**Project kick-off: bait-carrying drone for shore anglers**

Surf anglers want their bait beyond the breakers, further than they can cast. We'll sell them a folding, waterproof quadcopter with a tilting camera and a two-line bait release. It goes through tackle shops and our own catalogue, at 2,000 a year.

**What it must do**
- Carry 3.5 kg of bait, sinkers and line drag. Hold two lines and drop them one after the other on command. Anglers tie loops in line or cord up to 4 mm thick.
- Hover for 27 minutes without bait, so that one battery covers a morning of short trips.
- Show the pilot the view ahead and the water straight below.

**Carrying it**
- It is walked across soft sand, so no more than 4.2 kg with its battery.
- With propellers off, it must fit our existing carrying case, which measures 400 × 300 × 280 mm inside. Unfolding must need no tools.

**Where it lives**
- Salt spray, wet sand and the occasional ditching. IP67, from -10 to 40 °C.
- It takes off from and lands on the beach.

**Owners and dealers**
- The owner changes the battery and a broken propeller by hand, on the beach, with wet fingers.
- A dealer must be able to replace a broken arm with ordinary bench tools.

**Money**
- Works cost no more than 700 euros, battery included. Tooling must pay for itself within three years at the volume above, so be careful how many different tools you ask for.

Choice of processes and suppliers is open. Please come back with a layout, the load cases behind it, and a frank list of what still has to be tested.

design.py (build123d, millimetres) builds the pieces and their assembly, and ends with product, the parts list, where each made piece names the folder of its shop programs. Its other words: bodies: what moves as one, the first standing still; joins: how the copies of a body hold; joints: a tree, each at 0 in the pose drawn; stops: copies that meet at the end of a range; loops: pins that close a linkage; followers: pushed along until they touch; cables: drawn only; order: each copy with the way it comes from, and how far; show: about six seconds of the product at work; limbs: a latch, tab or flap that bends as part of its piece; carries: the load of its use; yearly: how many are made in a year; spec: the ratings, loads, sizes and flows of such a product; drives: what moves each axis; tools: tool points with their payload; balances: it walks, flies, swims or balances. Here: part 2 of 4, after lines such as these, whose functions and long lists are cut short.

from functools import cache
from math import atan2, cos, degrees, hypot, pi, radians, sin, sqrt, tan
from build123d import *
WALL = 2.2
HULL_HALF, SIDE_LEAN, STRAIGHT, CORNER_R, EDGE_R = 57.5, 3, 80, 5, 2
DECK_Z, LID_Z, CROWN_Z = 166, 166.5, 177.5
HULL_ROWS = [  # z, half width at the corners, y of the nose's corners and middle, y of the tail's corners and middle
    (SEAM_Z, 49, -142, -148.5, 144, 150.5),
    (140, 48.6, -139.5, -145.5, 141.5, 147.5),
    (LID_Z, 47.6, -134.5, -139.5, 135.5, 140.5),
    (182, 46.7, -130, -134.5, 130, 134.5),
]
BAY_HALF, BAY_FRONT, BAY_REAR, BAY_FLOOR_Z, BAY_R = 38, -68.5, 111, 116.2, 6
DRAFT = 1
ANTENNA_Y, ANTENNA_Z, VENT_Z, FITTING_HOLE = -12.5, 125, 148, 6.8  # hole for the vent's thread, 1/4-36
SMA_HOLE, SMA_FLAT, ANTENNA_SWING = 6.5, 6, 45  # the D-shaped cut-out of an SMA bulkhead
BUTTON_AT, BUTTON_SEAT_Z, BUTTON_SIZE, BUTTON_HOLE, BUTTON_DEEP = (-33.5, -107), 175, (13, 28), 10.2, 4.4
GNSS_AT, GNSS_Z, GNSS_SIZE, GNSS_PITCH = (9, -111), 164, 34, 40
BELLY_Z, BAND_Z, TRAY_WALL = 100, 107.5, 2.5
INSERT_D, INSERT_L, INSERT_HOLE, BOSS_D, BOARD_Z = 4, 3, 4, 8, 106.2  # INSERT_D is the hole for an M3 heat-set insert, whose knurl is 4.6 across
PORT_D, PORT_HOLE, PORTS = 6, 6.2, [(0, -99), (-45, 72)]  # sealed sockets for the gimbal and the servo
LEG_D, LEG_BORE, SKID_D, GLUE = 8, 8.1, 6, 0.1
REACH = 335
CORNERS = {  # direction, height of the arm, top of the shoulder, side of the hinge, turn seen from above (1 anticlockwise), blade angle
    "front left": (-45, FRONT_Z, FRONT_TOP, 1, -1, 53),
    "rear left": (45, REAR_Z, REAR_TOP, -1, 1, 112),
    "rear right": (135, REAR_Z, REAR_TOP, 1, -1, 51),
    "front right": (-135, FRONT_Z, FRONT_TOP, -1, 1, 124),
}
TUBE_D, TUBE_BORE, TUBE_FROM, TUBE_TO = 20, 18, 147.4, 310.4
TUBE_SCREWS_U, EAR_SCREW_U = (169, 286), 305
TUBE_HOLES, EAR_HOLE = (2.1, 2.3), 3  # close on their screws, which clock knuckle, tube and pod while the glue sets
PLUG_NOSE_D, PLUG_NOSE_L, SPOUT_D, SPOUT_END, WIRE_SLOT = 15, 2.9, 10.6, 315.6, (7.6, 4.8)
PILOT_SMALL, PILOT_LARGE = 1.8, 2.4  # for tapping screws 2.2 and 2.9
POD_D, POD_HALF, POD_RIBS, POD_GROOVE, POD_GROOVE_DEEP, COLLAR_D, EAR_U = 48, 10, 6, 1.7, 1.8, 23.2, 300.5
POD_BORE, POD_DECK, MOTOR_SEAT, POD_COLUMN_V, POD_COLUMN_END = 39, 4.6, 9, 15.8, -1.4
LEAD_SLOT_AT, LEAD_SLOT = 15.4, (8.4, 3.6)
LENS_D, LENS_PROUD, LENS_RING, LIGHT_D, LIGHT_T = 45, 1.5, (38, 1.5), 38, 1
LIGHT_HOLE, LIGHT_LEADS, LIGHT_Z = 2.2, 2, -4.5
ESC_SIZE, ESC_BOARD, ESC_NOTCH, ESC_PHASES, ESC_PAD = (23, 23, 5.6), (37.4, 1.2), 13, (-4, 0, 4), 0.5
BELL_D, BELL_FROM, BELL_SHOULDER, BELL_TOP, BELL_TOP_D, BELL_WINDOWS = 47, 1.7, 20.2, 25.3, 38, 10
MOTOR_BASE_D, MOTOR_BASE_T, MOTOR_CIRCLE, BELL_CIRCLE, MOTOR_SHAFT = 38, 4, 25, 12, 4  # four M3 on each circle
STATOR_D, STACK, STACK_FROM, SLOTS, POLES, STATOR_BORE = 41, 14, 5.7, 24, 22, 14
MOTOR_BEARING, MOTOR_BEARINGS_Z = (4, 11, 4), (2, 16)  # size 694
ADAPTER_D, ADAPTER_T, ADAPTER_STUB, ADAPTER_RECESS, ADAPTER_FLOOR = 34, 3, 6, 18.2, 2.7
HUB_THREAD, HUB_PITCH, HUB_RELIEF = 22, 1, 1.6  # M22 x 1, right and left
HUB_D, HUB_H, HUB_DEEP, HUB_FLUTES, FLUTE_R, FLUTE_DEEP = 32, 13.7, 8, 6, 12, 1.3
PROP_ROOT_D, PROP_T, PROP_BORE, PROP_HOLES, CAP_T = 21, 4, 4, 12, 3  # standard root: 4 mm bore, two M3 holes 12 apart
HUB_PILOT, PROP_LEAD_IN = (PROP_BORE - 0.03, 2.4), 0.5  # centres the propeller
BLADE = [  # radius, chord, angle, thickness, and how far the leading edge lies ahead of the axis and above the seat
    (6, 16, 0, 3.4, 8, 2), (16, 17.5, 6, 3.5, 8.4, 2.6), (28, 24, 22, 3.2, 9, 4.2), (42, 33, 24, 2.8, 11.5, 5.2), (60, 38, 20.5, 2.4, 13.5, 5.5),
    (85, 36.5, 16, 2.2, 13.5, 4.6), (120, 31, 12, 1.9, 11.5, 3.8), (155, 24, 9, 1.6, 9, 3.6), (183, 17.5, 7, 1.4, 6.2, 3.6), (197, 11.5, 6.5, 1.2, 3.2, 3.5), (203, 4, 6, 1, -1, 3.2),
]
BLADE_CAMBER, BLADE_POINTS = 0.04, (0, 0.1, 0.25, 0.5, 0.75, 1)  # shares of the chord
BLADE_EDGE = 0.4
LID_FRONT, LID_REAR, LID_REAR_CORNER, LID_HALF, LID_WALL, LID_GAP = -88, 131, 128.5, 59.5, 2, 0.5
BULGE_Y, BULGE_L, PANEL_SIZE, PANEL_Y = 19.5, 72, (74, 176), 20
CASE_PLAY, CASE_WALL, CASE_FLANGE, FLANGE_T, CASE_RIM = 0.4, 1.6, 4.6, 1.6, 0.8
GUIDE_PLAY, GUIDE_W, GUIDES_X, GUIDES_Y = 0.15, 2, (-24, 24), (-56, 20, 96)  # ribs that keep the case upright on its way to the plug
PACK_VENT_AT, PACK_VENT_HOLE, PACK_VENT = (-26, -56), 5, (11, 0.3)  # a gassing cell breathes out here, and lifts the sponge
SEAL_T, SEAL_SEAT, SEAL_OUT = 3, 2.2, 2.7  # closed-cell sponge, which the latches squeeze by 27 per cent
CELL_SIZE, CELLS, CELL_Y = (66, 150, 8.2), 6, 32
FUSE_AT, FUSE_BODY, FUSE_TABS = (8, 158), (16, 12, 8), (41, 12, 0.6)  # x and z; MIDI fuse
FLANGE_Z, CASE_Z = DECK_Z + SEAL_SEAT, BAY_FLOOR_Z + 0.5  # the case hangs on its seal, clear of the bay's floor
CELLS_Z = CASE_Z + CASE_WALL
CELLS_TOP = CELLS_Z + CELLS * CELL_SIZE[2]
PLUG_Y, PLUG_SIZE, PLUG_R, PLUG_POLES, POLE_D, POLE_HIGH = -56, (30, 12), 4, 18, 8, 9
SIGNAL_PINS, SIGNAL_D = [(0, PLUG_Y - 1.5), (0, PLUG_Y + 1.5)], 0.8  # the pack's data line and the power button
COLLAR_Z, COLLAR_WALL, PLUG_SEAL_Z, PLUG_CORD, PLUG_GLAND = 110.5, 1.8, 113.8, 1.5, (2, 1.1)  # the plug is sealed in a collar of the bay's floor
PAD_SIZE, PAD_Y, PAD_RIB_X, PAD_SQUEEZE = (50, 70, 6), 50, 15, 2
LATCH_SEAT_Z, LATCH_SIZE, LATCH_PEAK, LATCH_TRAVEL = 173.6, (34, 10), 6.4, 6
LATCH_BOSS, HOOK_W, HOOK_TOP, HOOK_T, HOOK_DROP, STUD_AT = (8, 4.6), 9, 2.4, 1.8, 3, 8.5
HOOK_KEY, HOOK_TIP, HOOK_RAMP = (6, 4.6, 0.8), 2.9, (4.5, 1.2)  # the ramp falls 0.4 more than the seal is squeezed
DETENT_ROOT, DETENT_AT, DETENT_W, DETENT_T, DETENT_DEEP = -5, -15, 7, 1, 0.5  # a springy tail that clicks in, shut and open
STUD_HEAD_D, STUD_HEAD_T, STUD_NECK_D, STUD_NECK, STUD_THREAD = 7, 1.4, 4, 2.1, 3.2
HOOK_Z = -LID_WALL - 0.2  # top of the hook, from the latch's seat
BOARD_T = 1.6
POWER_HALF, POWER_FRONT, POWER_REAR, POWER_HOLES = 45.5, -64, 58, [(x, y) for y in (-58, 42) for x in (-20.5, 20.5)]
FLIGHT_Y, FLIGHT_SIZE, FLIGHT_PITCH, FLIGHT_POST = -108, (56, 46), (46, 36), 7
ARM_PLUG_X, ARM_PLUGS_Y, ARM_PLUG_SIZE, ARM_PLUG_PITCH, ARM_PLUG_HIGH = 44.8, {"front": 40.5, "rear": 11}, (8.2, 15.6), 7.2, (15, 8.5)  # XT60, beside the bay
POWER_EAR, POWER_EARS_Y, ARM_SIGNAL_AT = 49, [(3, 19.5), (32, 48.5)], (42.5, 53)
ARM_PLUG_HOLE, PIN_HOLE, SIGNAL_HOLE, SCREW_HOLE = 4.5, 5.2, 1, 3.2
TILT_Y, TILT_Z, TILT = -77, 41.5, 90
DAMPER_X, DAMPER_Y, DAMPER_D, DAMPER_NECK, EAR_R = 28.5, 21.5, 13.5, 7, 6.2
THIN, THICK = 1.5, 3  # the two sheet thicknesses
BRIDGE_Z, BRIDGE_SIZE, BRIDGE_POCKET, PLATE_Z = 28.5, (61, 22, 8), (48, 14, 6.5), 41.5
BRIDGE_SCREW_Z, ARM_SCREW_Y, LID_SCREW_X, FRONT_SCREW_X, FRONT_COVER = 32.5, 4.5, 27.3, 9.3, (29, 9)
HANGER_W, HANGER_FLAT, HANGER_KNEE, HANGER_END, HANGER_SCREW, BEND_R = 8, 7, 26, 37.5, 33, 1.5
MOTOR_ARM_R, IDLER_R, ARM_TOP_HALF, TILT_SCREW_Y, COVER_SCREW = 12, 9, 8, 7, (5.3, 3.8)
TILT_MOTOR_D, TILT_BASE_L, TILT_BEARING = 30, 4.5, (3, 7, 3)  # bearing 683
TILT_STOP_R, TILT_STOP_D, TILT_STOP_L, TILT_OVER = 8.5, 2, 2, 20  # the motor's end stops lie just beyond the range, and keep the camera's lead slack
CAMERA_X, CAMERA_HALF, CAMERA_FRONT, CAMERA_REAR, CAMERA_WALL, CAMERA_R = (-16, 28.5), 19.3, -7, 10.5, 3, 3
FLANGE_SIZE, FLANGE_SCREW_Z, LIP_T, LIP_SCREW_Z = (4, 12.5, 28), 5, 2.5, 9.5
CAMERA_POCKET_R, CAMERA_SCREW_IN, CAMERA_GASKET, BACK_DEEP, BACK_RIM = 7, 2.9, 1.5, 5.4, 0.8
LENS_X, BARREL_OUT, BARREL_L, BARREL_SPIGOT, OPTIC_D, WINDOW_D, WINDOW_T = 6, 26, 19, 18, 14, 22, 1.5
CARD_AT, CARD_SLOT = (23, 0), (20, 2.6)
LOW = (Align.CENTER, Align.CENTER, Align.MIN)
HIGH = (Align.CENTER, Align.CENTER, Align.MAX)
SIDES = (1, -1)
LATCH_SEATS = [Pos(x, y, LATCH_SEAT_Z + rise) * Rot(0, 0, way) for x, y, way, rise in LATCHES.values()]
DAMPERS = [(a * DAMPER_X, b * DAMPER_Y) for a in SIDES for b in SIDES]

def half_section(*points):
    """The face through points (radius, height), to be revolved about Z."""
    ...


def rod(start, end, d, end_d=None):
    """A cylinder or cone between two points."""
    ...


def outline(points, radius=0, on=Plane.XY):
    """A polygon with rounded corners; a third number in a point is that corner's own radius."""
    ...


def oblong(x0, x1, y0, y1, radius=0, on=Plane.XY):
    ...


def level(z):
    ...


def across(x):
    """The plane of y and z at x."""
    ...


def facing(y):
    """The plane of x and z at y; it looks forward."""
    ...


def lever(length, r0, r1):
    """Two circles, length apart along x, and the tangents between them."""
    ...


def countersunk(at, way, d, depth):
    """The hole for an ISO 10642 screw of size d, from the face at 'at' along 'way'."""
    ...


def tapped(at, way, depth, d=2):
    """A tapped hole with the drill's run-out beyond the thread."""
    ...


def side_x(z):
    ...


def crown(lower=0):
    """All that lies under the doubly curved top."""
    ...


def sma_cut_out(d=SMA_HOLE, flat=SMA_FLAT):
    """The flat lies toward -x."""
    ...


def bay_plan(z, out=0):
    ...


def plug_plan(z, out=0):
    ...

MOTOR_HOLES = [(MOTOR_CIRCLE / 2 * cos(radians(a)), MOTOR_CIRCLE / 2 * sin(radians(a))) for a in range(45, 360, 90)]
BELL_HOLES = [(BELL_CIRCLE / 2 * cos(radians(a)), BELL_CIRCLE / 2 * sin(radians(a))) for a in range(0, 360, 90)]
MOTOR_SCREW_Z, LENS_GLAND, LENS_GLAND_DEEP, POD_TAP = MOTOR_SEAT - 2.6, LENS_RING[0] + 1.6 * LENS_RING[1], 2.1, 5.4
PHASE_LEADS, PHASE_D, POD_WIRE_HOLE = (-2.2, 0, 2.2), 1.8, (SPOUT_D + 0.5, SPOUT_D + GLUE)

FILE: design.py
def lead_slot():
    with BuildPart() as slot:
        with BuildSketch(level(POD_DECK)):
            with Locations((LEAD_SLOT_AT, 0)):
                SlotOverall(*LEAD_SLOT, rotation=90)
        extrude(amount=MOTOR_SEAT - POD_DECK, taper=4.6)
    return slot.part


def make_lead_potting():
    with BuildPart() as potting:
        add(lead_slot())
        for v in PHASE_LEADS:
            add(rod((LEAD_SLOT_AT, v, POD_DECK), (LEAD_SLOT_AT, v, MOTOR_SEAT), PHASE_D), mode=Mode.SUBTRACT)
    return potting.part


POD_GROOVES = [(2 * POD_HALF + POD_GROOVE) * (k / POD_RIBS - 0.5) for k in range(1, POD_RIBS)]


@cache
def pod_casting():
    r = POD_D / 2
    ribs = [p for z in POD_GROOVES for p in ((r, z - POD_GROOVE / 2 - 0.2), (r - POD_GROOVE_DEEP, z - POD_GROOVE / 2 + 0.1), (r - POD_GROOVE_DEEP, z + POD_GROOVE / 2 - 0.1), (r, z + POD_GROOVE / 2 + 0.2))]
    ear, floor = EAR_U - REACH, TUBE_TO - REACH
    with BuildPart() as pod:
        revolve(half_section((0, -POD_HALF), (r - 0.4, -POD_HALF), (r, 0.4 - POD_HALF), *ribs, (r, POD_HALF - 0.4), (r - 0.4, POD_HALF), (0, POD_HALF)), Axis.Z)
        with BuildPart():  # the collar, cut round so that it leaves an ear on each side
            add(rod((ear, 0, 0), (-17, 0, 0), COLLAR_D))
            with BuildSketch(Plane.XZ):
                with Locations((ear + 9, 0)):
                    Circle(9)
                with Locations((ear + 16, 0)):
                    Rectangle(20, 25)
            extrude(amount=COLLAR_D, both=True, mode=Mode.INTERSECT)
            for s in SIDES:
                add(rod((0, 0, s * POD_HALF), (0, 0, s * COLLAR_D), POD_D - 0.4), mode=Mode.SUBTRACT)
        add(rod((ear - 1, 0, 0), (floor, 0, 0), TUBE_D + GLUE + 0.2, TUBE_D + GLUE), mode=Mode.SUBTRACT)
        add(rod((floor, 0, 0), (-15, 0, 0), PLUG_NOSE_D + GLUE + 0.1, PLUG_NOSE_D + GLUE - 0.1) & Solid.make_box(40, 40, 40, Plane((floor + PLUG_NOSE_L + 0.6 - 40, -20, -20))), mode=Mode.SUBTRACT)
        add(rod((floor, 0, 0), (-17.5, 0, 0), *POD_WIRE_HOLE), mode=Mode.SUBTRACT)
        with BuildPart(mode=Mode.SUBTRACT):  # the controller's room and the gland of the lens's O-ring
            revolve(half_section((0, -POD_HALF), (LENS_GLAND / 2 + 0.3, -POD_HALF), (LENS_GLAND / 2, 0.4 - POD_HALF), (LENS_GLAND / 2, LENS_GLAND_DEEP - POD_HALF), (POD_BORE / 2, LENS_GLAND_DEEP - POD_HALF), (POD_BORE / 2 - 0.5, POD_DECK), (0, POD_DECK)), Axis.Z)
            for s in SIDES:
                extrude(Pos(0, s * POD_COLUMN_V, POD_COLUMN_END) * Rot(0, 0, s * 90) * lever(5, 2.6, 2.6), POD_DECK - POD_COLUMN_END, taper=-3, mode=Mode.SUBTRACT)
        add(rod((0, 0, MOTOR_SEAT), (0, 0, POD_HALF), MOTOR_BASE_D + 0.2), mode=Mode.SUBTRACT)
        add(lead_slot(), mode=Mode.SUBTRACT)
        for x, y in MOTOR_HOLES:
            add(rod((x, y, POD_DECK), (x, y, MOTOR_SCREW_Z), 6.6, 6.2), mode=Mode.SUBTRACT)
    return pod.part


@cache
def make_pod():
    with BuildPart() as pod:
        add(pod_casting())
        for x, y in MOTOR_HOLES:
            add(rod((x, y, POD_DECK), (x, y, MOTOR_SEAT), SCREW_HOLE), mode=Mode.SUBTRACT)
        for s in SIDES:
            add(tapped((0, s * POD_COLUMN_V, POD_COLUMN_END), (0, 0, 1), POD_TAP), mode=Mode.SUBTRACT)
        add(rod((EAR_SCREW_U - REACH, -POD_D, 0), (EAR_SCREW_U - REACH, POD_D, 0), EAR_HOLE), mode=Mode.SUBTRACT)
    return pod.part


LENS_SCREW_Z = -POD_HALF + 1.3


def make_pod_lens():
    low, top, spigot = -POD_HALF - LENS_PROUD, LIGHT_Z - LIGHT_T, LENS_RING[0] / 2
    with BuildPart() as lens:
        revolve(half_section((0, low), (LENS_D / 2 - 0.6, low), (LENS_D / 2, low + 0.6), (LENS_D / 2, -POD_HALF), (spigot, -POD_HALF), (spigot, 2.6 - POD_HALF), (spigot - 0.4, 3 - POD_HALF), (spigot - 1.3, 3 - POD_HALF), (spigot - 1.5, -POD_HALF), (0, -POD_HALF)), Axis.Z)
        for s in SIDES:
            at = Vector(0, s * POD_COLUMN_V, 0)
            extrude(Pos(at + (0, 0, -POD_HALF)) * (Face(Wire.make_circle(3.5)) & Pos(-at) * Face(Wire.make_circle(spigot - 0.6))), 2.6)
            add(rod(at + (0, 0, 2 - POD_HALF), at + (0, 0, top), 4.3, 4.1))
            add(rod(at + (0, 0, low), at + (0, 0, LENS_SCREW_Z), 4.3), mode=Mode.SUBTRACT)
            add(rod(at + (0, 0, low), at + (0, 0, top), LIGHT_HOLE), mode=Mode.SUBTRACT)
    return lens.part


def make_light_board():
    with BuildPart() as board:
        with BuildSketch():
            Circle(LIGHT_D / 2)
            with Locations((0, POD_COLUMN_V), (0, -POD_COLUMN_V)):
                Circle(LIGHT_HOLE / 2, mode=Mode.SUBTRACT)
        extrude(amount=LIGHT_T)
    return board.part


def make_speed_controller():
    """The lens's two screws clamp its board to the pod's columns. The motor's leads pass down through three plated holes and are soldered from below; the arm's wires are soldered to its end, in the notch"""
    d, t = ESC_BOARD
    with BuildPart() as unit:
        with BuildSketch():
            RectangleRounded(*ESC_SIZE[:2], 3)
        extrude(amount=ESC_SIZE[2])
        Cylinder(d / 2, t, align=HIGH)
        with Locations(*[(0, s * POD_COLUMN_V) for s in SIDES]):
            Cylinder(2.2, POD_COLUMN_END - LIGHT_Z, align=HIGH)
        with BuildSketch():
            add(oblong(-d, -ESC_SIZE[0] / 2, -ESC_NOTCH / 2, ESC_NOTCH / 2, 1.5))
            with Locations(*[(0, s * POD_COLUMN_V) for s in SIDES]):
                Circle(LIGHT_HOLE / 2)
            with Locations(*[(LEAD_SLOT_AT, v) for v in ESC_PHASES]):
                Circle(PHASE_D / 2 + 0.1)
        extrude(amount=LIGHT_Z, mode=Mode.SUBTRACT)
    return unit.part


def make_thermal_pad():
    with BuildPart() as pad:
        Box(20, 12, ESC_PAD, align=HIGH)
    return pad.part


def make_motor_base():
    seat, top = MOTOR_BEARING[1] / 2, MOTOR_BEARINGS_Z[1] + MOTOR_BEARING[2]
    low, high = MOTOR_BEARINGS_Z[0] + MOTOR_BEARING[2], MOTOR_BEARINGS_Z[1]
    with BuildPart() as base:
        revolve(half_section((seat, 0), (MOTOR_BASE_D / 2 - 0.3, 0), (MOTOR_BASE_D / 2, 0.3), (MOTOR_BASE_D / 2, MOTOR_BASE_T), (9, MOTOR_BASE_T), (9, STACK_FROM), (STATOR_BORE / 2, STACK_FROM), (STATOR_BORE / 2, top),
                             (seat, top), (seat, high), (seat - 0.8, high), (seat - 0.8, low), (seat, low)), Axis.Z)
        with BuildSketch():
            with Locations(*MOTOR_HOLES):
                Circle(1.5)
            with PolarLocations(LEAD_SLOT_AT, 4):
                SlotOverall(*LEAD_SLOT, rotation=90)
        extrude(amount=MOTOR_BASE_T, mode=Mode.SUBTRACT)
    return base.part


def stator_teeth():
    with BuildSketch() as teeth:
        Circle(12)
        with PolarLocations(15.7, SLOTS):
            Rectangle(8, 1.6)
        with PolarLocations(STATOR_D / 2 - 0.45, SLOTS):
            Rectangle(0.8, 4)
    return teeth.sketch


def make_motor_stator():
    with BuildPart() as stator:
        extrude(Pos(0, 0, STACK_FROM) * stator_teeth(), STACK)
        Cylinder(STATOR_BORE / 2, BELL_TOP, align=LOW, mode=Mode.SUBTRACT)
    return stator.part


def make_motor_windings():
    with BuildPart() as windings:
        with BuildSketch(level(STACK_FROM - 1.5)):
            with PolarLocations(0, SLOTS):
                Polygon((12.2, -1.4), (19.3, -2.3), (19.3, 2.3), (12.2, 1.4), align=None)
        extrude(amount=STACK + 3)
        add(rod((0, 0, STACK_FROM - 1.5), (0, 0, STACK_FROM - 0.2), 34) - rod((0, 0, 0), (0, 0, STACK_FROM), 27))  # the star point and phase links
        extrude(Pos(0, 0, STACK_FROM) * stator_teeth(), STACK, mode=Mode.SUBTRACT)
    return windings.part


def make_motor_bell():
    r, ceiling, hub = BELL_D / 2, BELL_TOP - 3.4, MOTOR_BEARINGS_Z[1] + MOTOR_BEARING[2]
    with BuildPart() as bell:
        revolve(half_section((r - 1.2, BELL_FROM), (r, BELL_FROM), (r, BELL_SHOULDER), (BELL_TOP_D / 2, BELL_TOP - 0.8), (10, BELL_TOP - 0.8), (10, BELL_TOP), (MOTOR_SHAFT / 2, BELL_TOP), (MOTOR_SHAFT / 2, hub), (2.8, hub), (3.6, ceiling),
                             (BELL_TOP_D / 2 + 0.6, ceiling), (r - 1.2, STACK_FROM + STACK)), Axis.Z)
        with BuildSketch(level(BELL_SHOULDER + 0.2)):
            with PolarLocations(0, BELL_WINDOWS):
                Polygon((15, -3.1), (r + 1, -5.9), (r + 1, 5.9), (15, 3.1), align=None)
            with Locations(*BELL_HOLES):
                Circle(1.5)
        extrude(amount=BELL_TOP, mode=Mode.SUBTRACT)
    return bell.part


def make_motor_magnets():
    with BuildPart() as magnets:
        with BuildSketch(level(STACK_FROM)):
            Circle(BELL_D / 2 - 1.2)
            Circle(STATOR_D / 2 + 0.3, mode=Mode.SUBTRACT)
            with PolarLocations(STATOR_D / 2, POLES):
                Rectangle(2.4, 1, mode=Mode.SUBTRACT)
        extrude(amount=STACK)
    return magnets.part


def make_motor_shaft():
    """With the clip that keeps it under the lower bearing"""
    r, clip = MOTOR_SHAFT / 2, MOTOR_BEARINGS_Z[0]
    with BuildPart() as shaft:
        revolve(half_section((0, 0.4), (r, 0.4), (r, clip - 0.6), (3.2, clip - 0.6), (3.2, clip), (r, clip), (r, BELL_TOP + 2.2), (r - 0.4, BELL_TOP + 2.6), (0, BELL_TOP + 2.6)), Axis.Z)
    return shaft.part


ADAPTER_STEP_D, ADAPTER_STEP, ADAPTER_PILOT = 27, 0.8, MOTOR_SHAFT + 0.02


def make_propeller_adapter():
    r, t, top, root = ADAPTER_D / 2, HUB_THREAD / 2, ADAPTER_T + ADAPTER_STUB, HUB_THREAD / 2 - 0.7
    with BuildPart() as adapter:
        revolve(half_section((ADAPTER_PILOT / 2, 0), (ADAPTER_STEP_D / 2, 0), (r, ADAPTER_STEP), (r, ADAPTER_T - 0.4), (r - 0.4, ADAPTER_T), (root, ADAPTER_T), (root, ADAPTER_T + HUB_RELIEF), (t, ADAPTER_T + HUB_RELIEF),
                             (t, top - 0.7), (root, top), (ADAPTER_RECESS / 2, top), (ADAPTER_RECESS / 2, ADAPTER_FLOOR), (ADAPTER_PILOT / 2, ADAPTER_FLOOR)), Axis.Z)
        with Locations(*BELL_HOLES):
            Cylinder(SCREW_HOLE / 2, ADAPTER_FLOOR, align=LOW, mode=Mode.SUBTRACT)
    return adapter.part


def hub_profile():
    with BuildSketch() as profile:
        Circle(HUB_D / 2)
        with PolarLocations(HUB_D / 2 - FLUTE_DEEP + FLUTE_R, HUB_FLUTES):
            Circle(FLUTE_R, mode=Mode.SUBTRACT)
        fillet(profile.vertices(), 1)
    return profile.sketch

def make_propeller_hub():
    r, t, pilot, top = HUB_D / 2, HUB_THREAD / 2, HUB_PILOT[0] / 2, HUB_H + HUB_PILOT[1]
    with BuildPart() as hub:
        extrude(hub_profile(), HUB_H)
        revolve(half_section((t, 0), (r - 0.5, 0), (r + 1, 1.5), (r + 1, HUB_H - 1.5), (r - 0.5, HUB_H), (0, HUB_H), (0, HUB_DEEP), (t, HUB_DEEP)), Axis.Z, mode=Mode.INTERSECT)
        revolve(half_section((0, HUB_H), (pilot, HUB_H), (pilot, top - 0.3), (pilot - 0.3, top), (0, top)), Axis.Z)
        with Locations((PROP_HOLES / 2, 0), (-PROP_HOLES / 2, 0)):
            Cylinder(1.5, HUB_H, align=LOW, mode=Mode.SUBTRACT)
    return hub.part


def blade_line(row, side, hand=1):
    """Points from the leading to the trailing edge, on the back (side 1), the face (-1) or the camber line (0)."""
    r, chord, angle, thick, lead, rise = row
    camber = BLADE_CAMBER * chord * min(angle / 12, 1)
    return [Vector(r, hand * (lead - s * chord * cos(radians(angle))), rise - s * chord * sin(radians(angle)) + 4 * camber * s * (1 - s) + side * (BLADE_EDGE + (thick - BLADE_EDGE) * sin(pi * s**0.7)) / 2)
            for s in BLADE_POINTS]


def blade_section(row, hand):
    back, face = blade_line(row, 1, hand), blade_line(row, -1, hand)
    back_edge, face_edge = (Edge.make_spline(points, parameters=list(BLADE_POINTS)) for points in (back, face))
    return Face(Wire([back_edge, Edge.make_line(back[-1], face[-1]), face_edge, Edge.make_line(face[0], back[0])]))


def blade_rows():
    """The blade's rows at close steps, on a smooth curve that does not overshoot them."""
    rates = [[(q - p) / (b[0] - a[0]) for p, q in zip(a, b)] for a, b in zip(BLADE, BLADE[1:])]
    slopes = [rates[0], *([2 * p * q / (p + q) if p * q > 0 else 0 for p, q in zip(a, b)] for a, b in zip(rates, rates[1:])), rates[-1]]
    rows = []
    for a, b, start, end in zip(BLADE, BLADE[1:], slopes, slopes[1:]):
        h = b[0] - a[0]
        steps = max(round(h / 11), 2)
        for t in (k / steps for k in range(steps)):
            rows.append([(1 + 2 * t) * (1 - t) ** 2 * p + t * (1 - t) ** 2 * h * u + t * t * (3 - 2 * t) * q + t * t * (t - 1) * h * v for p, q, u, v in zip(a, b, start, end)])
    return rows + [BLADE[-1]]


@cache
def make_propeller(hand):
    """hand 1 lifts when it turns anticlockwise, -1 is its mirror image."""
    with BuildPart() as blade:
        loft([blade_section(row, hand) for row in blade_rows()])
    with BuildPart() as propeller:
        Cylinder(PROP_ROOT_D / 2, PROP_T, align=LOW)
        with PolarLocations(0, 2):
            add(blade.part)
        Cylinder(PROP_BORE / 2, PROP_T, align=LOW, mode=Mode.SUBTRACT)
        Cone(PROP_BORE / 2 + PROP_LEAD_IN, PROP_BORE / 2, PROP_LEAD_IN, align=LOW, mode=Mode.SUBTRACT)
        with PolarLocations(PROP_HOLES / 2, 2):
            Cylinder(SCREW_HOLE / 2, PROP_T, align=LOW, mode=Mode.SUBTRACT)
    return propeller.part


def make_propeller_cap():
    with BuildPart() as cap:
        Cylinder(PROP_ROOT_D / 2 + 0.5, CAP_T, align=LOW)
        for s in SIDES:
            add(countersunk((s * PROP_HOLES / 2, 0, CAP_T), (0, 0, -1), 3, CAP_T), mode=Mode.SUBTRACT)
    return cap.part


# Battery


def lid_plan(z, out=0):
    """The hull's outline between the lid's ends, with a finger grip bulging from each side."""
    w, front, rear = side_x(LID_Z) + out, LID_FRONT - out, LID_REAR + out
    corner, bulge = (HULL_ROWS[2][1] + 1.6 + out, LID_REAR_CORNER + out), (BULGE_Y - BULGE_L / 2, BULGE_Y + BULGE_L / 2)
    with BuildSketch(level(z)) as plan:
        with BuildLine():
            for s in SIDES:
                Line((s * w, front), (s * w, bulge[0]))
                ThreePointArc((s * w, bulge[0]), (s * (LID_HALF + out), BULGE_Y), (s * w, bulge[1]))
                Line((s * w, bulge[1]), (s * w, STRAIGHT))
                TangentArc((s * w, STRAIGHT), (s * corner[0], corner[1]), tangent=(0, 1))
            ThreePointArc(corner, (0, rear), (-corner[0], corner[1]))
            Line((w, front), (-w, front))
        make_face()
        fillet([v for v in plan.vertices() if min(abs(v.Y - y) for y in bulge) < 0.01], 30)
    return plan.sketch.face()


def lid_body(wall=0):
    with BuildPart() as body:
        loft([lid_plan(LID_Z, -wall), lid_plan(CROWN_Z + 1, -wall - 0.6)])
        add(crown(wall), mode=Mode.INTERSECT)
        if not wall:
            fillet([e for e in body.faces().sort_by(Axis.Z)[-1].edges() if LID_FRONT + 1 < e.center().Y < LID_REAR_CORNER - 5], EDGE_R)
    return body.part


def latch_track(size, z, out):
    """What a part of this size sweeps as the latch slides."""
    return oblong(-size[0] / 2 - LATCH_TRAVEL - 0.05, size[0] / 2 + 0.05, -size[1] / 2 - out, size[1] / 2 + out, 0.4, level(z))


def detent_plan(x, top, high, wide):
    """The section of the detent's tooth and of its notches: flanks at 45 degrees."""
    land = 0.2
    return outline([(x - land - high, top - high), (x + land + high, top - high), (x + land, top), (x - land, top)], 0, facing(wide / 2))


@cache
def make_battery_lid():
    with BuildPart() as lid:
        add(lid_body())
        with BuildPart(mode=Mode.SUBTRACT):
            add(lid_body(LID_WALL))
            for seat in LATCH_SEATS:
                extrude(seat * oblong(-LATCH_SIZE[0] / 2 - LATCH_TRAVEL - 2, LATCH_SIZE[0] / 2 + 2, -8, 8, 2, level(-LID_WALL)), 8, mode=Mode.SUBTRACT)
            rib = Solid.extrude_taper(bay_plan(FLANGE_Z + FLANGE_T, 1.7), (0, 0, 9), -DRAFT / 2) - Solid.extrude_taper(bay_plan(FLANGE_Z + FLANGE_T, 0.5), (0, 0, 9), DRAFT / 2)
            add(rib, mode=Mode.SUBTRACT)  # welded to the case's flange by ultrasound; its energy director is not drawn
            for x in (-PAD_RIB_X, 0, PAD_RIB_X):  # ribs that hold the cells down through the pad
                extrude(oblong(x - 0.6, x + 0.6, PAD_Y - PAD_SIZE[1] / 2 + 3, PAD_Y + PAD_SIZE[1] / 2 - 3, 0, level(CELLS_TOP + PAD_SIZE[2] - PAD_SQUEEZE)), 6, taper=-DRAFT, mode=Mode.SUBTRACT)
        with BuildPart(mode=Mode.SUBTRACT):
            extrude(oblong(-PANEL_SIZE[0] / 2, PANEL_SIZE[0] / 2, PANEL_Y - PANEL_SIZE[1] / 2, PANEL_Y + PANEL_SIZE[1] / 2, 4, level(LID_Z)), 15)
            add(crown(0.4), mode=Mode.SUBTRACT)
        for seat in LATCH_SEATS:
            extrude(seat * latch_track((LATCH_SIZE[0] + 0.6, LATCH_SIZE[1]), 0, 0.25), 5, mode=Mode.SUBTRACT)
            extrude(seat * latch_track(LATCH_BOSS, 0, 0.2), -LID_WALL, mode=Mode.SUBTRACT)
            for x in (DETENT_AT, DETENT_AT - LATCH_TRAVEL):  # notches for the hook's detent
                extrude(seat * detent_plan(x, DETENT_DEEP - LID_WALL, DETENT_DEEP, DETENT_W + 1), DETENT_W + 1, dir=-Plane(seat).y_dir, mode=Mode.SUBTRACT)
    return lid.part


CASE_TOP = FLANGE_Z + FLANGE_T + CASE_RIM


def make_battery_case():
    with BuildPart() as case:
        extrude(bay_plan(FLANGE_Z, -CASE_PLAY), CASE_Z - FLANGE_Z, taper=DRAFT)
        with BuildPart():
            extrude(bay_plan(FLANGE_Z, -GUIDE_PLAY), CASE_Z - FLANGE_Z, taper=DRAFT)
            with BuildSketch(level(CASE_Z)):
                with Locations(*[(x, 0) for x in GUIDES_X]):
                    Rectangle(GUIDE_W, 3 * BAY_REAR)
                with Locations(*[(0, y) for y in GUIDES_Y]):
                    Rectangle(3 * BAY_HALF, GUIDE_W)
            extrude(amount=FLANGE_Z - CASE_Z, mode=Mode.INTERSECT)
        extrude(bay_plan(FLANGE_Z, CASE_FLANGE), FLANGE_T)
        extrude(bay_plan(FLANGE_Z + FLANGE_T, 0.3), CASE_RIM)  # centres the lid's rib
        extrude(bay_plan(CASE_TOP, -CASE_PLAY - CASE_WALL), CELLS_Z - CASE_TOP, taper=DRAFT, mode=Mode.SUBTRACT)
        extrude(plug_plan(CASE_Z, GLUE), CASE_WALL, mode=Mode.SUBTRACT)
        add(rod((*PACK_VENT_AT, CASE_Z), (*PACK_VENT_AT, CELLS_Z), PACK_VENT_HOLE), mode=Mode.SUBTRACT)
    return case.part


def make_battery_seal():
    with BuildPart() as seal:
        extrude(bay_plan(0, SEAL_OUT), SEAL_T)
        extrude(bay_plan(0, -GUIDE_PLAY), SEAL_T, mode=Mode.SUBTRACT)
    return seal.part


def make_pack_vent():
    with BuildPart() as patch:
        Cylinder(PACK_VENT[0] / 2, PACK_VENT[1], align=LOW)
    return patch.part


def make_cell_pack():
    with BuildPart() as pack:
        for k in range(CELLS):
            extrude(oblong(-CELL_SIZE[0] / 2, CELL_SIZE[0] / 2, k * CELL_SIZE[2], (k + 1) * CELL_SIZE[2], 2, facing(CELL_SIZE[1] / 2)), CELL_SIZE[1])
        for k in range(CELLS + 1):  # the tabs, welded in series
            with Locations(((-1) ** k * 16, -CELL_SIZE[1] / 2 - 1, min(max(k, 0.7), CELLS - 0.7) * CELL_SIZE[2])):
                Box(18, 2, CELL_SIZE[2] * (1.2 if 0 < k < CELLS else 0.5))
    return pack.part


def make_cell_pad():
    with BuildPart() as pad:
        with BuildSketch():
            RectangleRounded(*PAD_SIZE[:2], 4)
        extrude(amount=PAD_SIZE[2])
    return pad.part


def make_pack_fuse():
    with BuildPart() as fuse:
        Box(*FUSE_BODY, align=LOW)
        with BuildSketch(level(FUSE_BODY[2] / 2)):
            RectangleRounded(*FUSE_TABS[:2], 2)
            with GridLocations(30, 0, 2, 1):
                Circle(2.75, mode=Mode.SUBTRACT)
        extrude(amount=FUSE_TABS[2] / 2, both=True)
    return fuse.part


def make_module(size):
    """A bought board under its shield or shrink sleeve"""
    with BuildPart() as module:
        Box(size[0], size[1], 1.2, align=LOW)
        Box(size[0] - 3, size[1] - 6, size[2], align=LOW)
    return module.part


POLES_AT = [(s * PLUG_POLES / 2, PLUG_Y) for s in SIDES]


def make_battery_socket():
    with BuildPart() as socket:
        extrude(plug_plan(CASE_Z), 13)
        extrude(plug_plan(CELLS_Z, 1.5), 1.5)
        for places, d, deep in ((POLES_AT, POLE_D, POLE_HIGH + 1), (SIGNAL_PINS, SIGNAL_D + 0.1, POLE_HIGH - 3)):
            with Locations(*[(x, y, CASE_Z) for x, y in places]):
                Cylinder(d / 2, deep, align=LOW, mode=Mode.SUBTRACT)
                Cone(d / 2 + 0.7, d / 2, 1.5, align=LOW, mode=Mode.SUBTRACT)
    return socket.part


def make_battery_plug():
    """Its pins are moulded in tight, and an O-ring seals its body in the bay's floor"""
    r, tail, tip, (wide, deep) = POLE_D / 2 - 0.02, BOARD_Z - 1.5, BAY_FLOOR_Z + POLE_HIGH, PLUG_GLAND
    with BuildPart() as plug:
        extrude(plug_plan(POWER_TOP), BAY_FLOOR_Z - POWER_TOP)
        extrude(plug_plan(PLUG_SEAL_Z, 1) - plug_plan(PLUG_SEAL_Z, -deep), wide / 2, both=True, mode=Mode.SUBTRACT)
        with Locations(*POLES_AT):
            add(Solid.revolve(half_section((0, tail), (PIN_HOLE / 2 - 0.1, tail), (PIN_HOLE / 2 - 0.1, POWER_TOP + 1), (r, POWER_TOP + 1), (r, tip - 2), (r - 0.9, tip), (0, tip)), 360, Axis.Z))
        add([rod((x, y, tail), (x, y, tip - 4), SIGNAL_D) for x, y in SIGNAL_PINS])
    return plug.part


def make_plug_seal():
    """An O-ring, as it lies in the plug's groove"""
    path = plug_plan(0, PLUG_CORD / 2 - PLUG_GLAND[1]).outer_wire()
    with BuildPart() as seal:
        with BuildSketch(Plane(path @ 0, z_dir=path % 0)):
            Circle(PLUG_CORD / 2)
        sweep(path=path)
    return seal.part


def make_latch_slider():
    half, w = LATCH_SIZE[0] / 2, LATCH_SIZE[1] / 2
    steps = [(half, 0), (half - 0.1, 1.4), (10.5, 2), (9.5, 3.4), (7.5, 3.4), (6.5, 2.8), (4.5, 3.2), (0.6, LATCH_PEAK)]
    with BuildPart() as slider:
        extrude(outline(steps + [(-x, z) for x, z in reversed(steps)], 0, facing(w)), 2 * w)
        extrude(oblong(-half - 1, half + 1, -w, w, 0), LATCH_PEAK + 1, taper=2, mode=Mode.INTERSECT)
        with BuildSketch():
            RectangleRounded(*LATCH_BOSS, 0.8)
        extrude(amount=HOOK_Z)
        with BuildSketch(level(HOOK_Z)):  # keys the hook
            RectangleRounded(*HOOK_KEY[:2], 0.8)
        extrude(amount=-HOOK_KEY[2])
        add(rod((0, 0, HOOK_Z - HOOK_KEY[2]), (0, 0, 4.2), PILOT_SMALL), mode=Mode.SUBTRACT)
    return slider.part


def make_latch_hook():
    """Its fork slides under the stud's head on a ramp, and the tooth on its tail holds it shut or open with about 8 N"""
    fork, tip, (run, fall), tooth = -HOOK_DROP, STUD_AT + HOOK_TIP, HOOK_RAMP, DETENT_DEEP - LID_WALL - HOOK_Z
    with BuildPart() as hook:
        extrude(outline([(DETENT_ROOT, 0), (4.35, 0), (4.5, fork), (tip - run, fork), (tip, fork - fall), (tip, fork - HOOK_T), (2.4, fork - HOOK_T), (2.25, -HOOK_TOP), (DETENT_ROOT, -HOOK_TOP)], 0, facing(HOOK_W / 2)), HOOK_W)
        extrude(oblong(DETENT_AT - 1.2, DETENT_ROOT, -DETENT_T, 0, 0, facing(DETENT_W / 2)), DETENT_W)
        extrude(detent_plan(DETENT_AT, tooth, tooth, DETENT_W), DETENT_W)
        with BuildSketch():
            RectangleRounded(HOOK_KEY[0] + 0.05, HOOK_KEY[1] + 0.05, 0.7)
        extrude(amount=-HOOK_KEY[2], mode=Mode.SUBTRACT)
        with BuildSketch():
            Circle(1.2)
            with Locations((STUD_AT + 2, 0)):
                SlotCenterToCenter(4, STUD_NECK_D + 0.5)
        extrude(amount=fork - HOOK_T, mode=Mode.SUBTRACT)
    return hook.part


def make_latch_stud():
    top = STUD_NECK + STUD_HEAD_T
    with BuildPart() as stud:
        revolve(half_section((0, -STUD_THREAD), (1.15, -STUD_THREAD), (1.5, 0.35 - STUD_THREAD), (1.5, -0.8), (1.15, -0.8), (1.15, 0), (STUD_NECK_D / 2, 0), (STUD_NECK_D / 2, STUD_NECK), (STUD_HEAD_D / 2, STUD_NECK), (STUD_HEAD_D / 2, top), (0, top)), Axis.Z)
        with BuildSketch(level(top)):
            RegularPolygon(1, 6, major_radius=False)
        extrude(amount=-1.6, mode=Mode.SUBTRACT)
    return stud.part


# Boards and fittings of the hull


ARM_PLUGS = [(ARM_PLUG_X * (1 if "left" in name else -1), ARM_PLUGS_Y[name.split()[0]]) for name in CORNERS]


def arm_poles(x, y):
    """Plus and minus of the arm's plug at x and y."""
    return [(x, y + s * ARM_PLUG_PITCH / 2) for s in (-1, 1)]


def make_power_board():
    ears = [corner for front, rear in POWER_EARS_Y for corner in ((POWER_HALF, front), (POWER_EAR, front), (POWER_EAR, rear), (POWER_HALF, rear))]
    half = [(POWER_HALF, POWER_FRONT, 3), *ears, (POWER_HALF, POWER_REAR, 3)]
    with BuildPart() as board:
        extrude(outline(half + [(-x, *rest) for x, *rest in reversed(half)], 1.2), BOARD_T)
        for places, d in ((POWER_HOLES, SCREW_HOLE), ([pole for at in ARM_PLUGS for pole in arm_poles(*at)], ARM_PLUG_HOLE), (POLES_AT, PIN_HOLE), (SIGNAL_PINS, SIGNAL_HOLE)):
            with Locations(*places):
                Cylinder(d / 2, BOARD_T, align=LOW, mode=Mode.SUBTRACT)
    return board.part


def arm_plug_plan(z, inset=0):
    """Two cut corners key it."""
    w, l, cut = ARM_PLUG_SIZE[0] / 2 - inset, ARM_PLUG_SIZE[1] / 2 - inset, 2.6 - 0.6 * inset
    return outline([(-w, -l), (w, -l), (w, l - cut), (w - cut, l), (cut - w, l), (-w, l - cut)], 0, level(z))


def make_arm_socket():
    """The XT60 half that stands on the power board"""
    high = ARM_PLUG_HIGH[0]
    with BuildPart() as socket:
        extrude(arm_plug_plan(0), high)
        extrude(arm_plug_plan(high, 0.8), -7.5, mode=Mode.SUBTRACT)
        with Locations(*arm_poles(0, 0)):
            Cylinder(ARM_PLUG_HOLE / 2 - 0.1, BOARD_T + 0.8, align=HIGH)
    return socket.part


def make_arm_plug():
    """The XT60 half on an arm's wires; the socket's rim is z = 0"""
    with BuildPart() as plug:
        extrude(arm_plug_plan(0), ARM_PLUG_HIGH[1])
        extrude(arm_plug_plan(0, 0.78), -7.2)
    return plug.part


def make_flight_controller():
    with BuildPart() as board:
        with BuildSketch():
            RectangleRounded(*FLIGHT_SIZE, 3)
            with GridLocations(*FLIGHT_PITCH, 2, 2):
                Circle(SCREW_HOLE / 2, mode=Mode.SUBTRACT)
        extrude(amount=BOARD_T)
    return board.part


def make_board_damper():
    with BuildPart() as damper:
        revolve(half_section((0, -3.4), (1.5, -3.4), (1.5, 0), (3.4, 0), (3.4, FLIGHT_POST), (1.5, FLIGHT_POST), (1.5, FLIGHT_POST - 4.2), (0, FLIGHT_POST - 4.2)), Axis.Z)
    return damper.part


def make_satellite_receiver():
    """Its top face is z = 0, and the patch antenna stands above it"""
    with BuildPart() as unit:
        with BuildSketch():
            RectangleRounded(GNSS_PITCH + 6, GNSS_SIZE, 4)
            with GridLocations(GNSS_PITCH, 0, 2, 1):
                Circle(1.2, mode=Mode.SUBTRACT)
        extrude(amount=-1.2)
        Box(25, 25, 4, align=LOW)
        Box(22, 18, 4, align=HIGH)
    return unit.part


def make_power_button():
    with BuildPart() as button:
        with BuildSketch():
            RectangleRounded(*BUTTON_SIZE, 1.5)
        extrude(amount=2.8, taper=5)
        with BuildSketch(level(2.8)):
            RectangleRounded(BUTTON_SIZE[0] - 3.5, BUTTON_SIZE[1] - 3.5, 1)
        extrude(amount=-0.7, mode=Mode.SUBTRACT)
        with Locations((0, -4, 2)):
            Cylinder(3.6, 1, align=LOW)
        Cylinder(5, 14, align=HIGH)
    return button.part


def make_panel_nut(d, flats, high):
    with BuildPart() as nut:
        with BuildSketch():
            RegularPolygon(flats / 2, 6, major_radius=False)
            Circle(d / 2, mode=Mode.SUBTRACT)
        extrude(amount=high)
    return nut.part


FITTING_D, ANTENNA_EYE, ANTENNA_TOP = 6.35, 20, 249
ANTENNA_STOP_R, ANTENNA_STOP_D, ANTENNA_STOP_L = 3.8, 1.6, 2  # a pin in an arc keeps the whip out of the propellers' circles


def make_vent():
    with BuildPart() as vent:
        revolve(half_section((1.5, -WALL - 3.5), (FITTING_D / 2, -WALL - 3.5), (FITTING_D / 2, 0), (5.5, 0), (5.5, 5), (4.5, 6.5), (0, 6.5), (0, 3), (1.5, 3)), Axis.Z)
    return vent.part


def make_antenna_mount():
    """The flat on its thread keeps it from turning with the whip."""
    with BuildPart() as mount:
        revolve(half_section((0, 0), (6, 0), (6, 8), (5.2, 8.5), (5.2, ANTENNA_EYE), (2, ANTENNA_EYE), (2, ANTENNA_EYE + 11.2), (0, ANTENNA_EYE + 11.2)), Axis.Z)
        extrude(sma_cut_out(FITTING_D, SMA_FLAT - 0.1), -WALL - 5)
        with Locations((-ANTENNA_STOP_R, 0, ANTENNA_EYE)):
            Cylinder(ANTENNA_STOP_D / 2, ANTENNA_STOP_L, align=LOW)
    return mount.part


def make_antenna_screw():
    """The bright head that sets the hinge's friction."""
    with BuildPart() as head:
        revolve(half_section((0, 0), (2.8, 0), (2.8, 1), (1.8, 1.6), (0, 1.6)), Axis.Z)
        with BuildSketch(level(1.6)):
            RegularPolygon(1, 6, major_radius=False)
        extrude(amount=-1.1, mode=Mode.SUBTRACT)
    return head.part


def make_antenna():
    """Upright, with its pivot at the origin, square to the hull's leaning wall."""
    axis, high = Vector(cos(radians(SIDE_LEAN)), 0, sin(radians(SIDE_LEAN))), ANTENNA_TOP - ANTENNA_Z - 1
    with BuildPart() as whip:
        with BuildSketch(Plane((0, 0, 0), x_dir=(0, 1, 0), z_dir=axis)):
            with Locations((0, 6.3)):
                RectangleRounded(15, 24.4, 4.5)
        extrude(amount=5.6, both=True)
        with Locations(*[(0, s * 6.6, 12) for s in SIDES]):
            Box(12.5, 4, 11)
        loft([oblong(-6.8, 6.8, -8, 8, 5, level(z)) for z in (18.3, 42.5)])
        loft([oblong(-w, w, -l, l, w - 0.6, level(z)) for z, w, l in ((42.5, 5.4, 6.8), (high - 6, 4.5, 5))])
        loft([oblong(-4.5, 4.5, -5, 5, 3.9, level(high - 6)), oblong(-1, 1, -4.6, 4.6, 0.8, level(high))])
        add(rod(axis * -8, axis * 8, 4.1), mode=Mode.SUBTRACT)
        with BuildSketch(Plane(axis * -5.6, x_dir=(0, 1, 0), z_dir=axis)):
            SlotArc(Edge.make_circle(ANTENNA_STOP_R, start_angle=90 - ANTENNA_SWING, end_angle=90 + ANTENNA_SWING), ANTENNA_STOP_D + 0.06)
        extrude(amount=ANTENNA_STOP_L + 0.3, mode=Mode.SUBTRACT)
    return whip.part


PORT_FLANGE, PORT_OUT, PORT_TAIL, ELBOW_Z, ELBOW_ARM = 1.5, 6, 5.5, 10.5, 10


def make_belly_socket():
    """z points away from the belly"""
    with BuildPart() as socket:
        revolve(half_section((0, -PORT_TAIL), (PORT_D / 2, -PORT_TAIL), (PORT_D / 2, 0), (4.5, 0), (4.5, PORT_FLANGE), (PORT_D / 2, PORT_FLANGE), (PORT_D / 2, PORT_OUT), (0, PORT_OUT)), Axis.Z)
    return socket.part


def make_belly_plug():
    """Its coupling ring lies on the socket's flange, and its lead leaves along x"""
    with BuildPart() as plug:
        revolve(half_section((PORT_D / 2, PORT_FLANGE), (4.2, PORT_FLANGE), (4.2, 7), (3.2, 7), (3.2, ELBOW_Z + 2), (2.4, ELBOW_Z + 2.8), (0, ELBOW_Z + 2.8), (0, PORT_OUT), (PORT_D / 2, PORT_OUT)), Axis.Z)
        add(rod((0, 0, ELBOW_Z), (ELBOW_ARM, 0, ELBOW_Z), 5.2, 4))
    return plug.part


# Gimbal and camera, drawn about the middle of the tilt axis


HANGER_LOW, HANGER_HIGH = PLATE_Z + THIN * 1.5, BELLY_Z - TILT_Z - THIN / 2  # the middle of the strip
BRIDGE_TOP, BRIDGE_HALF = BRIDGE_Z + BRIDGE_SIZE[2], BRIDGE_SIZE[0] / 2
CAMERA_LEFT, CAMERA_RIGHT = CAMERA_X[1], CAMERA_X[0] + FLANGE_SIZE[0]  # the closed part of the case
CAMERA_SCREWS = [(x, s * (CAMERA_HALF - CAMERA_SCREW_IN)) for x in (CAMERA_RIGHT + CAMERA_SCREW_IN, CAMERA_LEFT - CAMERA_SCREW_IN) for s in SIDES]
LIP_SCREW_X = CAMERA_X[0] + FLANGE_SIZE[0] / 2
BACK_Y = CAMERA_REAR + 0.8 * CAMERA_GASKET
LEAD_X, LEAD_D, LEAD_HOLE = -20.5, 2, 3  # the tilt motor's lead; the camera's is as thick
ARM_TAP, LID_TAP, LIP_TAP, BACK_TAP, HANGER_HOLE = 3.8, 5.3, 4.4, 5.4, 3.4
BEARING_SEAT_D, TILT_PIN_FIT = TILT_BEARING[1] + 0.03, TILT_BEARING[0] + 0.03  # both bonded
CLINCH_HOLE, GROMMET_HOLE = 4.2, 5  # for a self-clinching nut M3 and a grommet 5 x 3


def make_gimbal_hanger():
    path = [(HANGER_FLAT, HANGER_LOW), (HANGER_KNEE, HANGER_HIGH), (HANGER_END, HANGER_HIGH)]
    with BuildPart() as hanger:
        with BuildSketch(across(-HANGER_W / 2)):
            with BuildLine():
                FilletPolyline(*[(-y, z) for y, z in reversed(path)], *path, radius=BEND_R + THIN / 2)
            trace(line_width=THIN)
        extrude(amount=HANGER_W)
        with Locations((0, 0, PLATE_Z), (0, HANGER_SCREW, PLATE_Z), (0, -HANGER_SCREW, PLATE_Z)):
            Cylinder(HANGER_HOLE / 2, BELLY_Z, align=LOW, mode=Mode.SUBTRACT)
    return hanger.part


def eared_plan(half_y):
    """A cross bar with an arm to each of the four dampers."""
    x, y, r = DAMPER_X + EAR_R, DAMPER_Y + EAR_R, EAR_R - 0.1
    quarter = [(x - 2 * EAR_R, half_y, 3.2), (x - 2 * EAR_R, y, r), (x, y, r)]
    half = [(-a, b, c) for a, b, c in reversed(quarter)] + quarter
    return outline(half + [(-a, -b, c) for a, b, c in half])


def make_damper_plate():
    with BuildPart() as plate:
        with BuildSketch():
            add(eared_plan(17))
            with Locations(*DAMPERS):
                Circle(DAMPER_NECK / 2, mode=Mode.SUBTRACT)
            with GridLocations(2 * DAMPER_X, 0, 2, 1):
                Circle(CLINCH_HOLE / 2, mode=Mode.SUBTRACT)
            RectangleRounded(34, 20, 5, mode=Mode.SUBTRACT)
        extrude(amount=THIN)
    return plate.part


def bridge_plan():
    """The box with an ear for each damper; the arms lie against its ends, between the ears."""
    x, y, r, box = DAMPER_X + EAR_R, DAMPER_Y + EAR_R, EAR_R - 0.1, BRIDGE_SIZE[1] / 2
    quarter = [(x - 2 * EAR_R, box, 2.2), (x - 2 * EAR_R, y, r), (x, y, r), (x, box + 5.5, 4), (BRIDGE_HALF, box + 1, 2.2)]
    half = [(-a, b, c) for a, b, c in reversed(quarter)] + quarter
    return outline(half + [(-a, -b, c) for a, b, c in half])


def box_plan(z=0):
    return oblong(-BRIDGE_HALF, BRIDGE_HALF, -BRIDGE_SIZE[1] / 2, BRIDGE_SIZE[1] / 2, 2, level(z))


def bridge_pocket(z=0):
    return oblong(-BRIDGE_POCKET[0] / 2, BRIDGE_POCKET[0] / 2, 1 - BRIDGE_POCKET[1] / 2, 1 + BRIDGE_POCKET[1] / 2, 3.3, level(z))


def bridge_taps():
    """Mouth, direction and depth of each M2 hole: for the arms, the front cover and the lid."""
    return ([((a * BRIDGE_HALF, b * ARM_SCREW_Y, BRIDGE_SCREW_Z), (-a, 0, 0), ARM_TAP) for a in SIDES for b in SIDES]
            + [((a * FRONT_SCREW_X, -BRIDGE_SIZE[1] / 2, BRIDGE_SCREW_Z), (0, 1, 0), ARM_TAP) for a in SIDES] + [((a * LID_SCREW_X, 0, BRIDGE_TOP), (0, 0, -1), LID_TAP) for a in SIDES])


def make_gimbal_bridge():
    with BuildPart() as bridge:
        extrude(Pos(0, 0, BRIDGE_Z) * bridge_plan(), THIN)
        extrude(box_plan(BRIDGE_Z), BRIDGE_SIZE[2])
        extrude(bridge_pocket(BRIDGE_TOP), -BRIDGE_POCKET[2], mode=Mode.SUBTRACT)
        with Locations(*[(x, y, BRIDGE_Z) for x, y in DAMPERS]):
            Cylinder(DAMPER_NECK / 2, THIN, align=LOW, mode=Mode.SUBTRACT)
        add(rod((LEAD_X, 1, BRIDGE_Z), (LEAD_X, 1, BRIDGE_TOP), LEAD_HOLE), mode=Mode.SUBTRACT)
        add(rod((LENS_X, 5, BRIDGE_SCREW_Z), (LENS_X, BRIDGE_SIZE[1] / 2, BRIDGE_SCREW_Z), LEAD_HOLE), mode=Mode.SUBTRACT)
        for at, way, deep in bridge_taps():
            add(tapped(at, way, deep), mode=Mode.SUBTRACT)
    return bridge.part


def make_bridge_lid():
    with BuildPart() as lid:
        extrude(box_plan(), THIN)
        Cylinder(GROMMET_HOLE / 2, THIN, align=LOW, mode=Mode.SUBTRACT)
        for s in SIDES:
            add(countersunk((s * LID_SCREW_X, 0, THIN), (0, 0, -1), 2, THIN), mode=Mode.SUBTRACT)
    return lid.part


def make_grommet():
    """The lid's outer face is z = 0"""
    outside, bore, flange = 8, 3, 1.5
    with BuildPart() as grommet:
        with Locations((0, 0, flange / 2), (0, 0, -THIN - flange / 2)):
            Cylinder(outside / 2, flange)
        fillet(grommet.edges(), 0.4 * flange)
        Cylinder(GROMMET_HOLE / 2, THIN, align=HIGH)
        Hole(bore / 2)
        fillet(grommet.edges().filter_by(GeomType.CIRCLE).filter_by(lambda e: abs(e.radius - bore / 2) < 0.01), 0.2 * flange)
    return grommet.part


def make_bridge_cover():
    w, h = FRONT_COVER[0] / 2, FRONT_COVER[1] / 2
    with BuildPart() as cover:
        extrude(outline([(-w, h - 1), (-w, 1.5 - h), (2.5 - w, -h - 1), (w - 2.5, -h - 1), (w, 1.5 - h), (w, h - 1)], 1), THICK)
        for s in SIDES:
            add(countersunk((s * FRONT_SCREW_X, 0, THICK), (0, 0, -1), 2, THICK), mode=Mode.SUBTRACT)
    return cover.part


def gimbal_arm_plan(r):
    """Hangs from the bridge, and ends round about the tilt axis."""
    with BuildSketch() as plan:
        with BuildLine():
            ThreePointArc((-r, 0), (0, -r), (r, 0))
            FilletPolyline((r, 0), (r, 3), (ARM_TOP_HALF, 16), (ARM_TOP_HALF, BRIDGE_TOP), (-ARM_TOP_HALF, BRIDGE_TOP), (-ARM_TOP_HALF, 16), (-r, 3), (-r, 0), radius=2)
        make_face()
    return plan.sketch.face()


def make_motor_arm():
    with BuildPart() as arm:
        extrude(gimbal_arm_plan(MOTOR_ARM_R), THICK)
        for s in SIDES:
            add(countersunk((s * ARM_SCREW_Y, BRIDGE_SCREW_Z, THICK), (0, 0, -1), 2, THICK), mode=Mode.SUBTRACT)
            add(countersunk((s * TILT_SCREW_Y, 0, THICK), (0, 0, -1), 2, THICK), mode=Mode.SUBTRACT)
    return arm.part

def make_idler_arm():
    with BuildPart() as arm:
        extrude(gimbal_arm_plan(IDLER_R), THICK)
        Cylinder(BEARING_SEAT_D / 2, THICK, align=LOW, mode=Mode.SUBTRACT)
        for s in SIDES:
            add(countersunk((s * ARM_SCREW_Y, BRIDGE_SCREW_Z, THICK), (0, 0, -1), 2, THICK), mode=Mode.SUBTRACT)
            with Locations((s * COVER_SCREW[0], COVER_SCREW[1])):
                Cylinder(1, THICK, align=LOW, mode=Mode.SUBTRACT)
    return arm.part


def make_bearing_cover():
    r, top = IDLER_R - 0.3, COVER_SCREW[1] + 3.2
    with BuildPart() as cover:
        with BuildSketch():
            with BuildLine():
                ThreePointArc((-r, 0), (0, -r), (r, 0))
                FilletPolyline((r, 0), (r, top), (-r, top), (-r, 0), radius=1.5)
            make_face()
            with Locations(*[(s * COVER_SCREW[0], COVER_SCREW[1]) for s in SIDES]):
                Circle(1.2, mode=Mode.SUBTRACT)
        extrude(amount=THIN)
    return cover.part


def make_damper():
    """From the underside of the bridge's ear."""
    neck, top, r = DAMPER_NECK / 2, PLATE_Z - BRIDGE_Z, DAMPER_D / 2
    with BuildPart() as damper:
        with BuildSketch(Plane.XZ):
            with BuildLine():
                Polyline((4.6, top), (neck, top), (neck, top + THIN), (5.4, top + THIN), (5.2, top + THIN + 1.4), (1.7, top + THIN + 1.4), (1.7, -1.4), (5.2, -1.4), (5.4, 0), (neck, 0), (neck, THIN), (4.6, THIN))
                ThreePointArc((4.6, THIN), (r, (top + THIN) / 2), (4.6, top))
            make_face()
        revolve(axis=Axis.Z)
    return damper.part


def make_lead_seal():
    """A sleeve, drawn as its lead stretches it, with its collar above z = 0"""
    with BuildPart() as sleeve:
        revolve(half_section((LEAD_D / 2, -2), (LEAD_HOLE / 2, -2), (LEAD_HOLE / 2, 0), (2.2, 0), (1.9, 0.8), (LEAD_D / 2, 0.8)), Axis.Z)
    return sleeve.part


def make_safety_pin():
    """Keeps the camera if a damper tears; its barb springs through the damper's bore."""
    top = PLATE_Z - BRIDGE_Z + THIN + 1.4
    with BuildPart() as pin:
        revolve(half_section((0, top + 1), (3.6, top + 1), (4.4, top), (1.5, top), (1.5, -3), (2.1, -3), (2.1, -4.4), (0.4, -8), (0, -8)), Axis.Z)
    return pin.part


def make_safety_clip():
    with BuildPart() as clip:
        revolve(half_section((1.5, -3), (4.6, -3), (4.6, -2.2), (1.5, -2.2)), Axis.Z)
    return clip.part


def make_tilt_stator():
    end = CAMERA_X[0] - 4.6
    with BuildPart() as stator:
        add(rod((-BRIDGE_HALF, 0, 0), (TILT_BASE_L - BRIDGE_HALF, 0, 0), TILT_MOTOR_D))
        chamfer(stator.edges().filter_by(GeomType.CIRCLE), 0.5)
        add(rod((TILT_BASE_L - BRIDGE_HALF, 0, 0), (end, 0, 0), 22))  # the wound stator
        add(rod((end, 0, TILT_STOP_R), (end + TILT_STOP_L, 0, TILT_STOP_R), TILT_STOP_D))
        for s in SIDES:
            add(rod((-BRIDGE_HALF, s * TILT_SCREW_Y, 0), (4 - BRIDGE_HALF, s * TILT_SCREW_Y, 0), 2), mode=Mode.SUBTRACT)
    return stator.part


def make_tilt_rotor():
    start, floor = TILT_BASE_L - BRIDGE_HALF + 0.4, CAMERA_X[0] - 4.4
    with BuildPart() as rotor:
        add(rod((start, 0, 0), (CAMERA_X[0] - 0.5, 0, 0), TILT_MOTOR_D))
        chamfer(rotor.edges().filter_by(GeomType.CIRCLE), 0.5)
        add(rod((start + 1, 0, 0), (CAMERA_X[0], 0, 0), 16))
        add(rod((start, 0, 0), (floor, 0, 0), 22.2), mode=Mode.SUBTRACT)
        with BuildSketch(across(floor)):
            SlotArc(Edge.make_circle(TILT_STOP_R, start_angle=90 - TILT - TILT_OVER, end_angle=90 + TILT_OVER), TILT_STOP_D + 0.2)
        extrude(amount=TILT_STOP_L, mode=Mode.SUBTRACT)
        for s in SIDES:
            add(rod((CAMERA_X[0], 0, s * FLANGE_SCREW_Z), (CAMERA_X[0] - 3.2, 0, s * FLANGE_SCREW_Z), 2), mode=Mode.SUBTRACT)
    return rotor.part


def make_camera_flange():
    """Drawn flat: x is the camera's y, and z = 0 lies on the motor"""
    front, t = CAMERA_FRONT + LIP_T, FLANGE_SIZE[0]
    with BuildPart() as flange:
        extrude(oblong(front, front + FLANGE_SIZE[1], -FLANGE_SIZE[2] / 2, FLANGE_SIZE[2] / 2, 2), t)
        for s in SIDES:
            add(countersunk((0, s * FLANGE_SCREW_Z, t), (0, 0, -1), 2, t), mode=Mode.SUBTRACT)
            add(tapped((front, s * LIP_SCREW_Z, t / 2), (1, 0, 0), LIP_TAP), mode=Mode.SUBTRACT)
    return flange.part


def camera_plan(y, inset=0, right=CAMERA_RIGHT):
    return oblong(right + inset, CAMERA_LEFT - inset, inset - CAMERA_HALF, CAMERA_HALF - inset, CAMERA_POCKET_R if inset else CAMERA_R, facing(y))


def rim_plan(y, inset):
    return oblong(CAMERA_RIGHT + inset, CAMERA_LEFT - inset, inset - CAMERA_HALF, CAMERA_HALF - inset, CAMERA_R - inset, facing(y))


def card_slot(y, out=0):
    with BuildSketch(facing(y)) as slot:
        with Locations(CARD_AT):
            SlotOverall(CARD_SLOT[0] + 2 * out, CARD_SLOT[1] + 2 * out, rotation=90)
    return slot.sketch.face()


def make_camera_case():
    inside = CAMERA_FRONT + CAMERA_WALL
    with BuildPart() as case:
        extrude(camera_plan(CAMERA_FRONT, right=CAMERA_X[0]), -LIP_T)
        chamfer(case.faces().sort_by(Axis.Y)[0].edges(), 0.4)
        extrude(camera_plan(CAMERA_FRONT + LIP_T), CAMERA_FRONT + LIP_T - CAMERA_REAR)
        extrude(camera_plan(inside, CAMERA_WALL), inside - CAMERA_REAR, mode=Mode.SUBTRACT)
        add(rod((LENS_X, CAMERA_FRONT, 0), (LENS_X, inside, 0), BARREL_SPIGOT), mode=Mode.SUBTRACT)
        extrude(card_slot(CAMERA_FRONT), -CAMERA_WALL, mode=Mode.SUBTRACT)
        add(rod((CAMERA_LEFT, 0, 0), (CAMERA_LEFT - CAMERA_WALL, 0, 0), TILT_PIN_FIT), mode=Mode.SUBTRACT)
        for s in SIDES:
            add(rod((LIP_SCREW_X, CAMERA_FRONT, s * LIP_SCREW_Z), (LIP_SCREW_X, CAMERA_FRONT + LIP_T, s * LIP_SCREW_Z), 2.2), mode=Mode.SUBTRACT)
        for x, z in CAMERA_SCREWS:
            add(tapped((x, CAMERA_REAR, z), (0, -1, 0), BACK_TAP), mode=Mode.SUBTRACT)
    return case.part
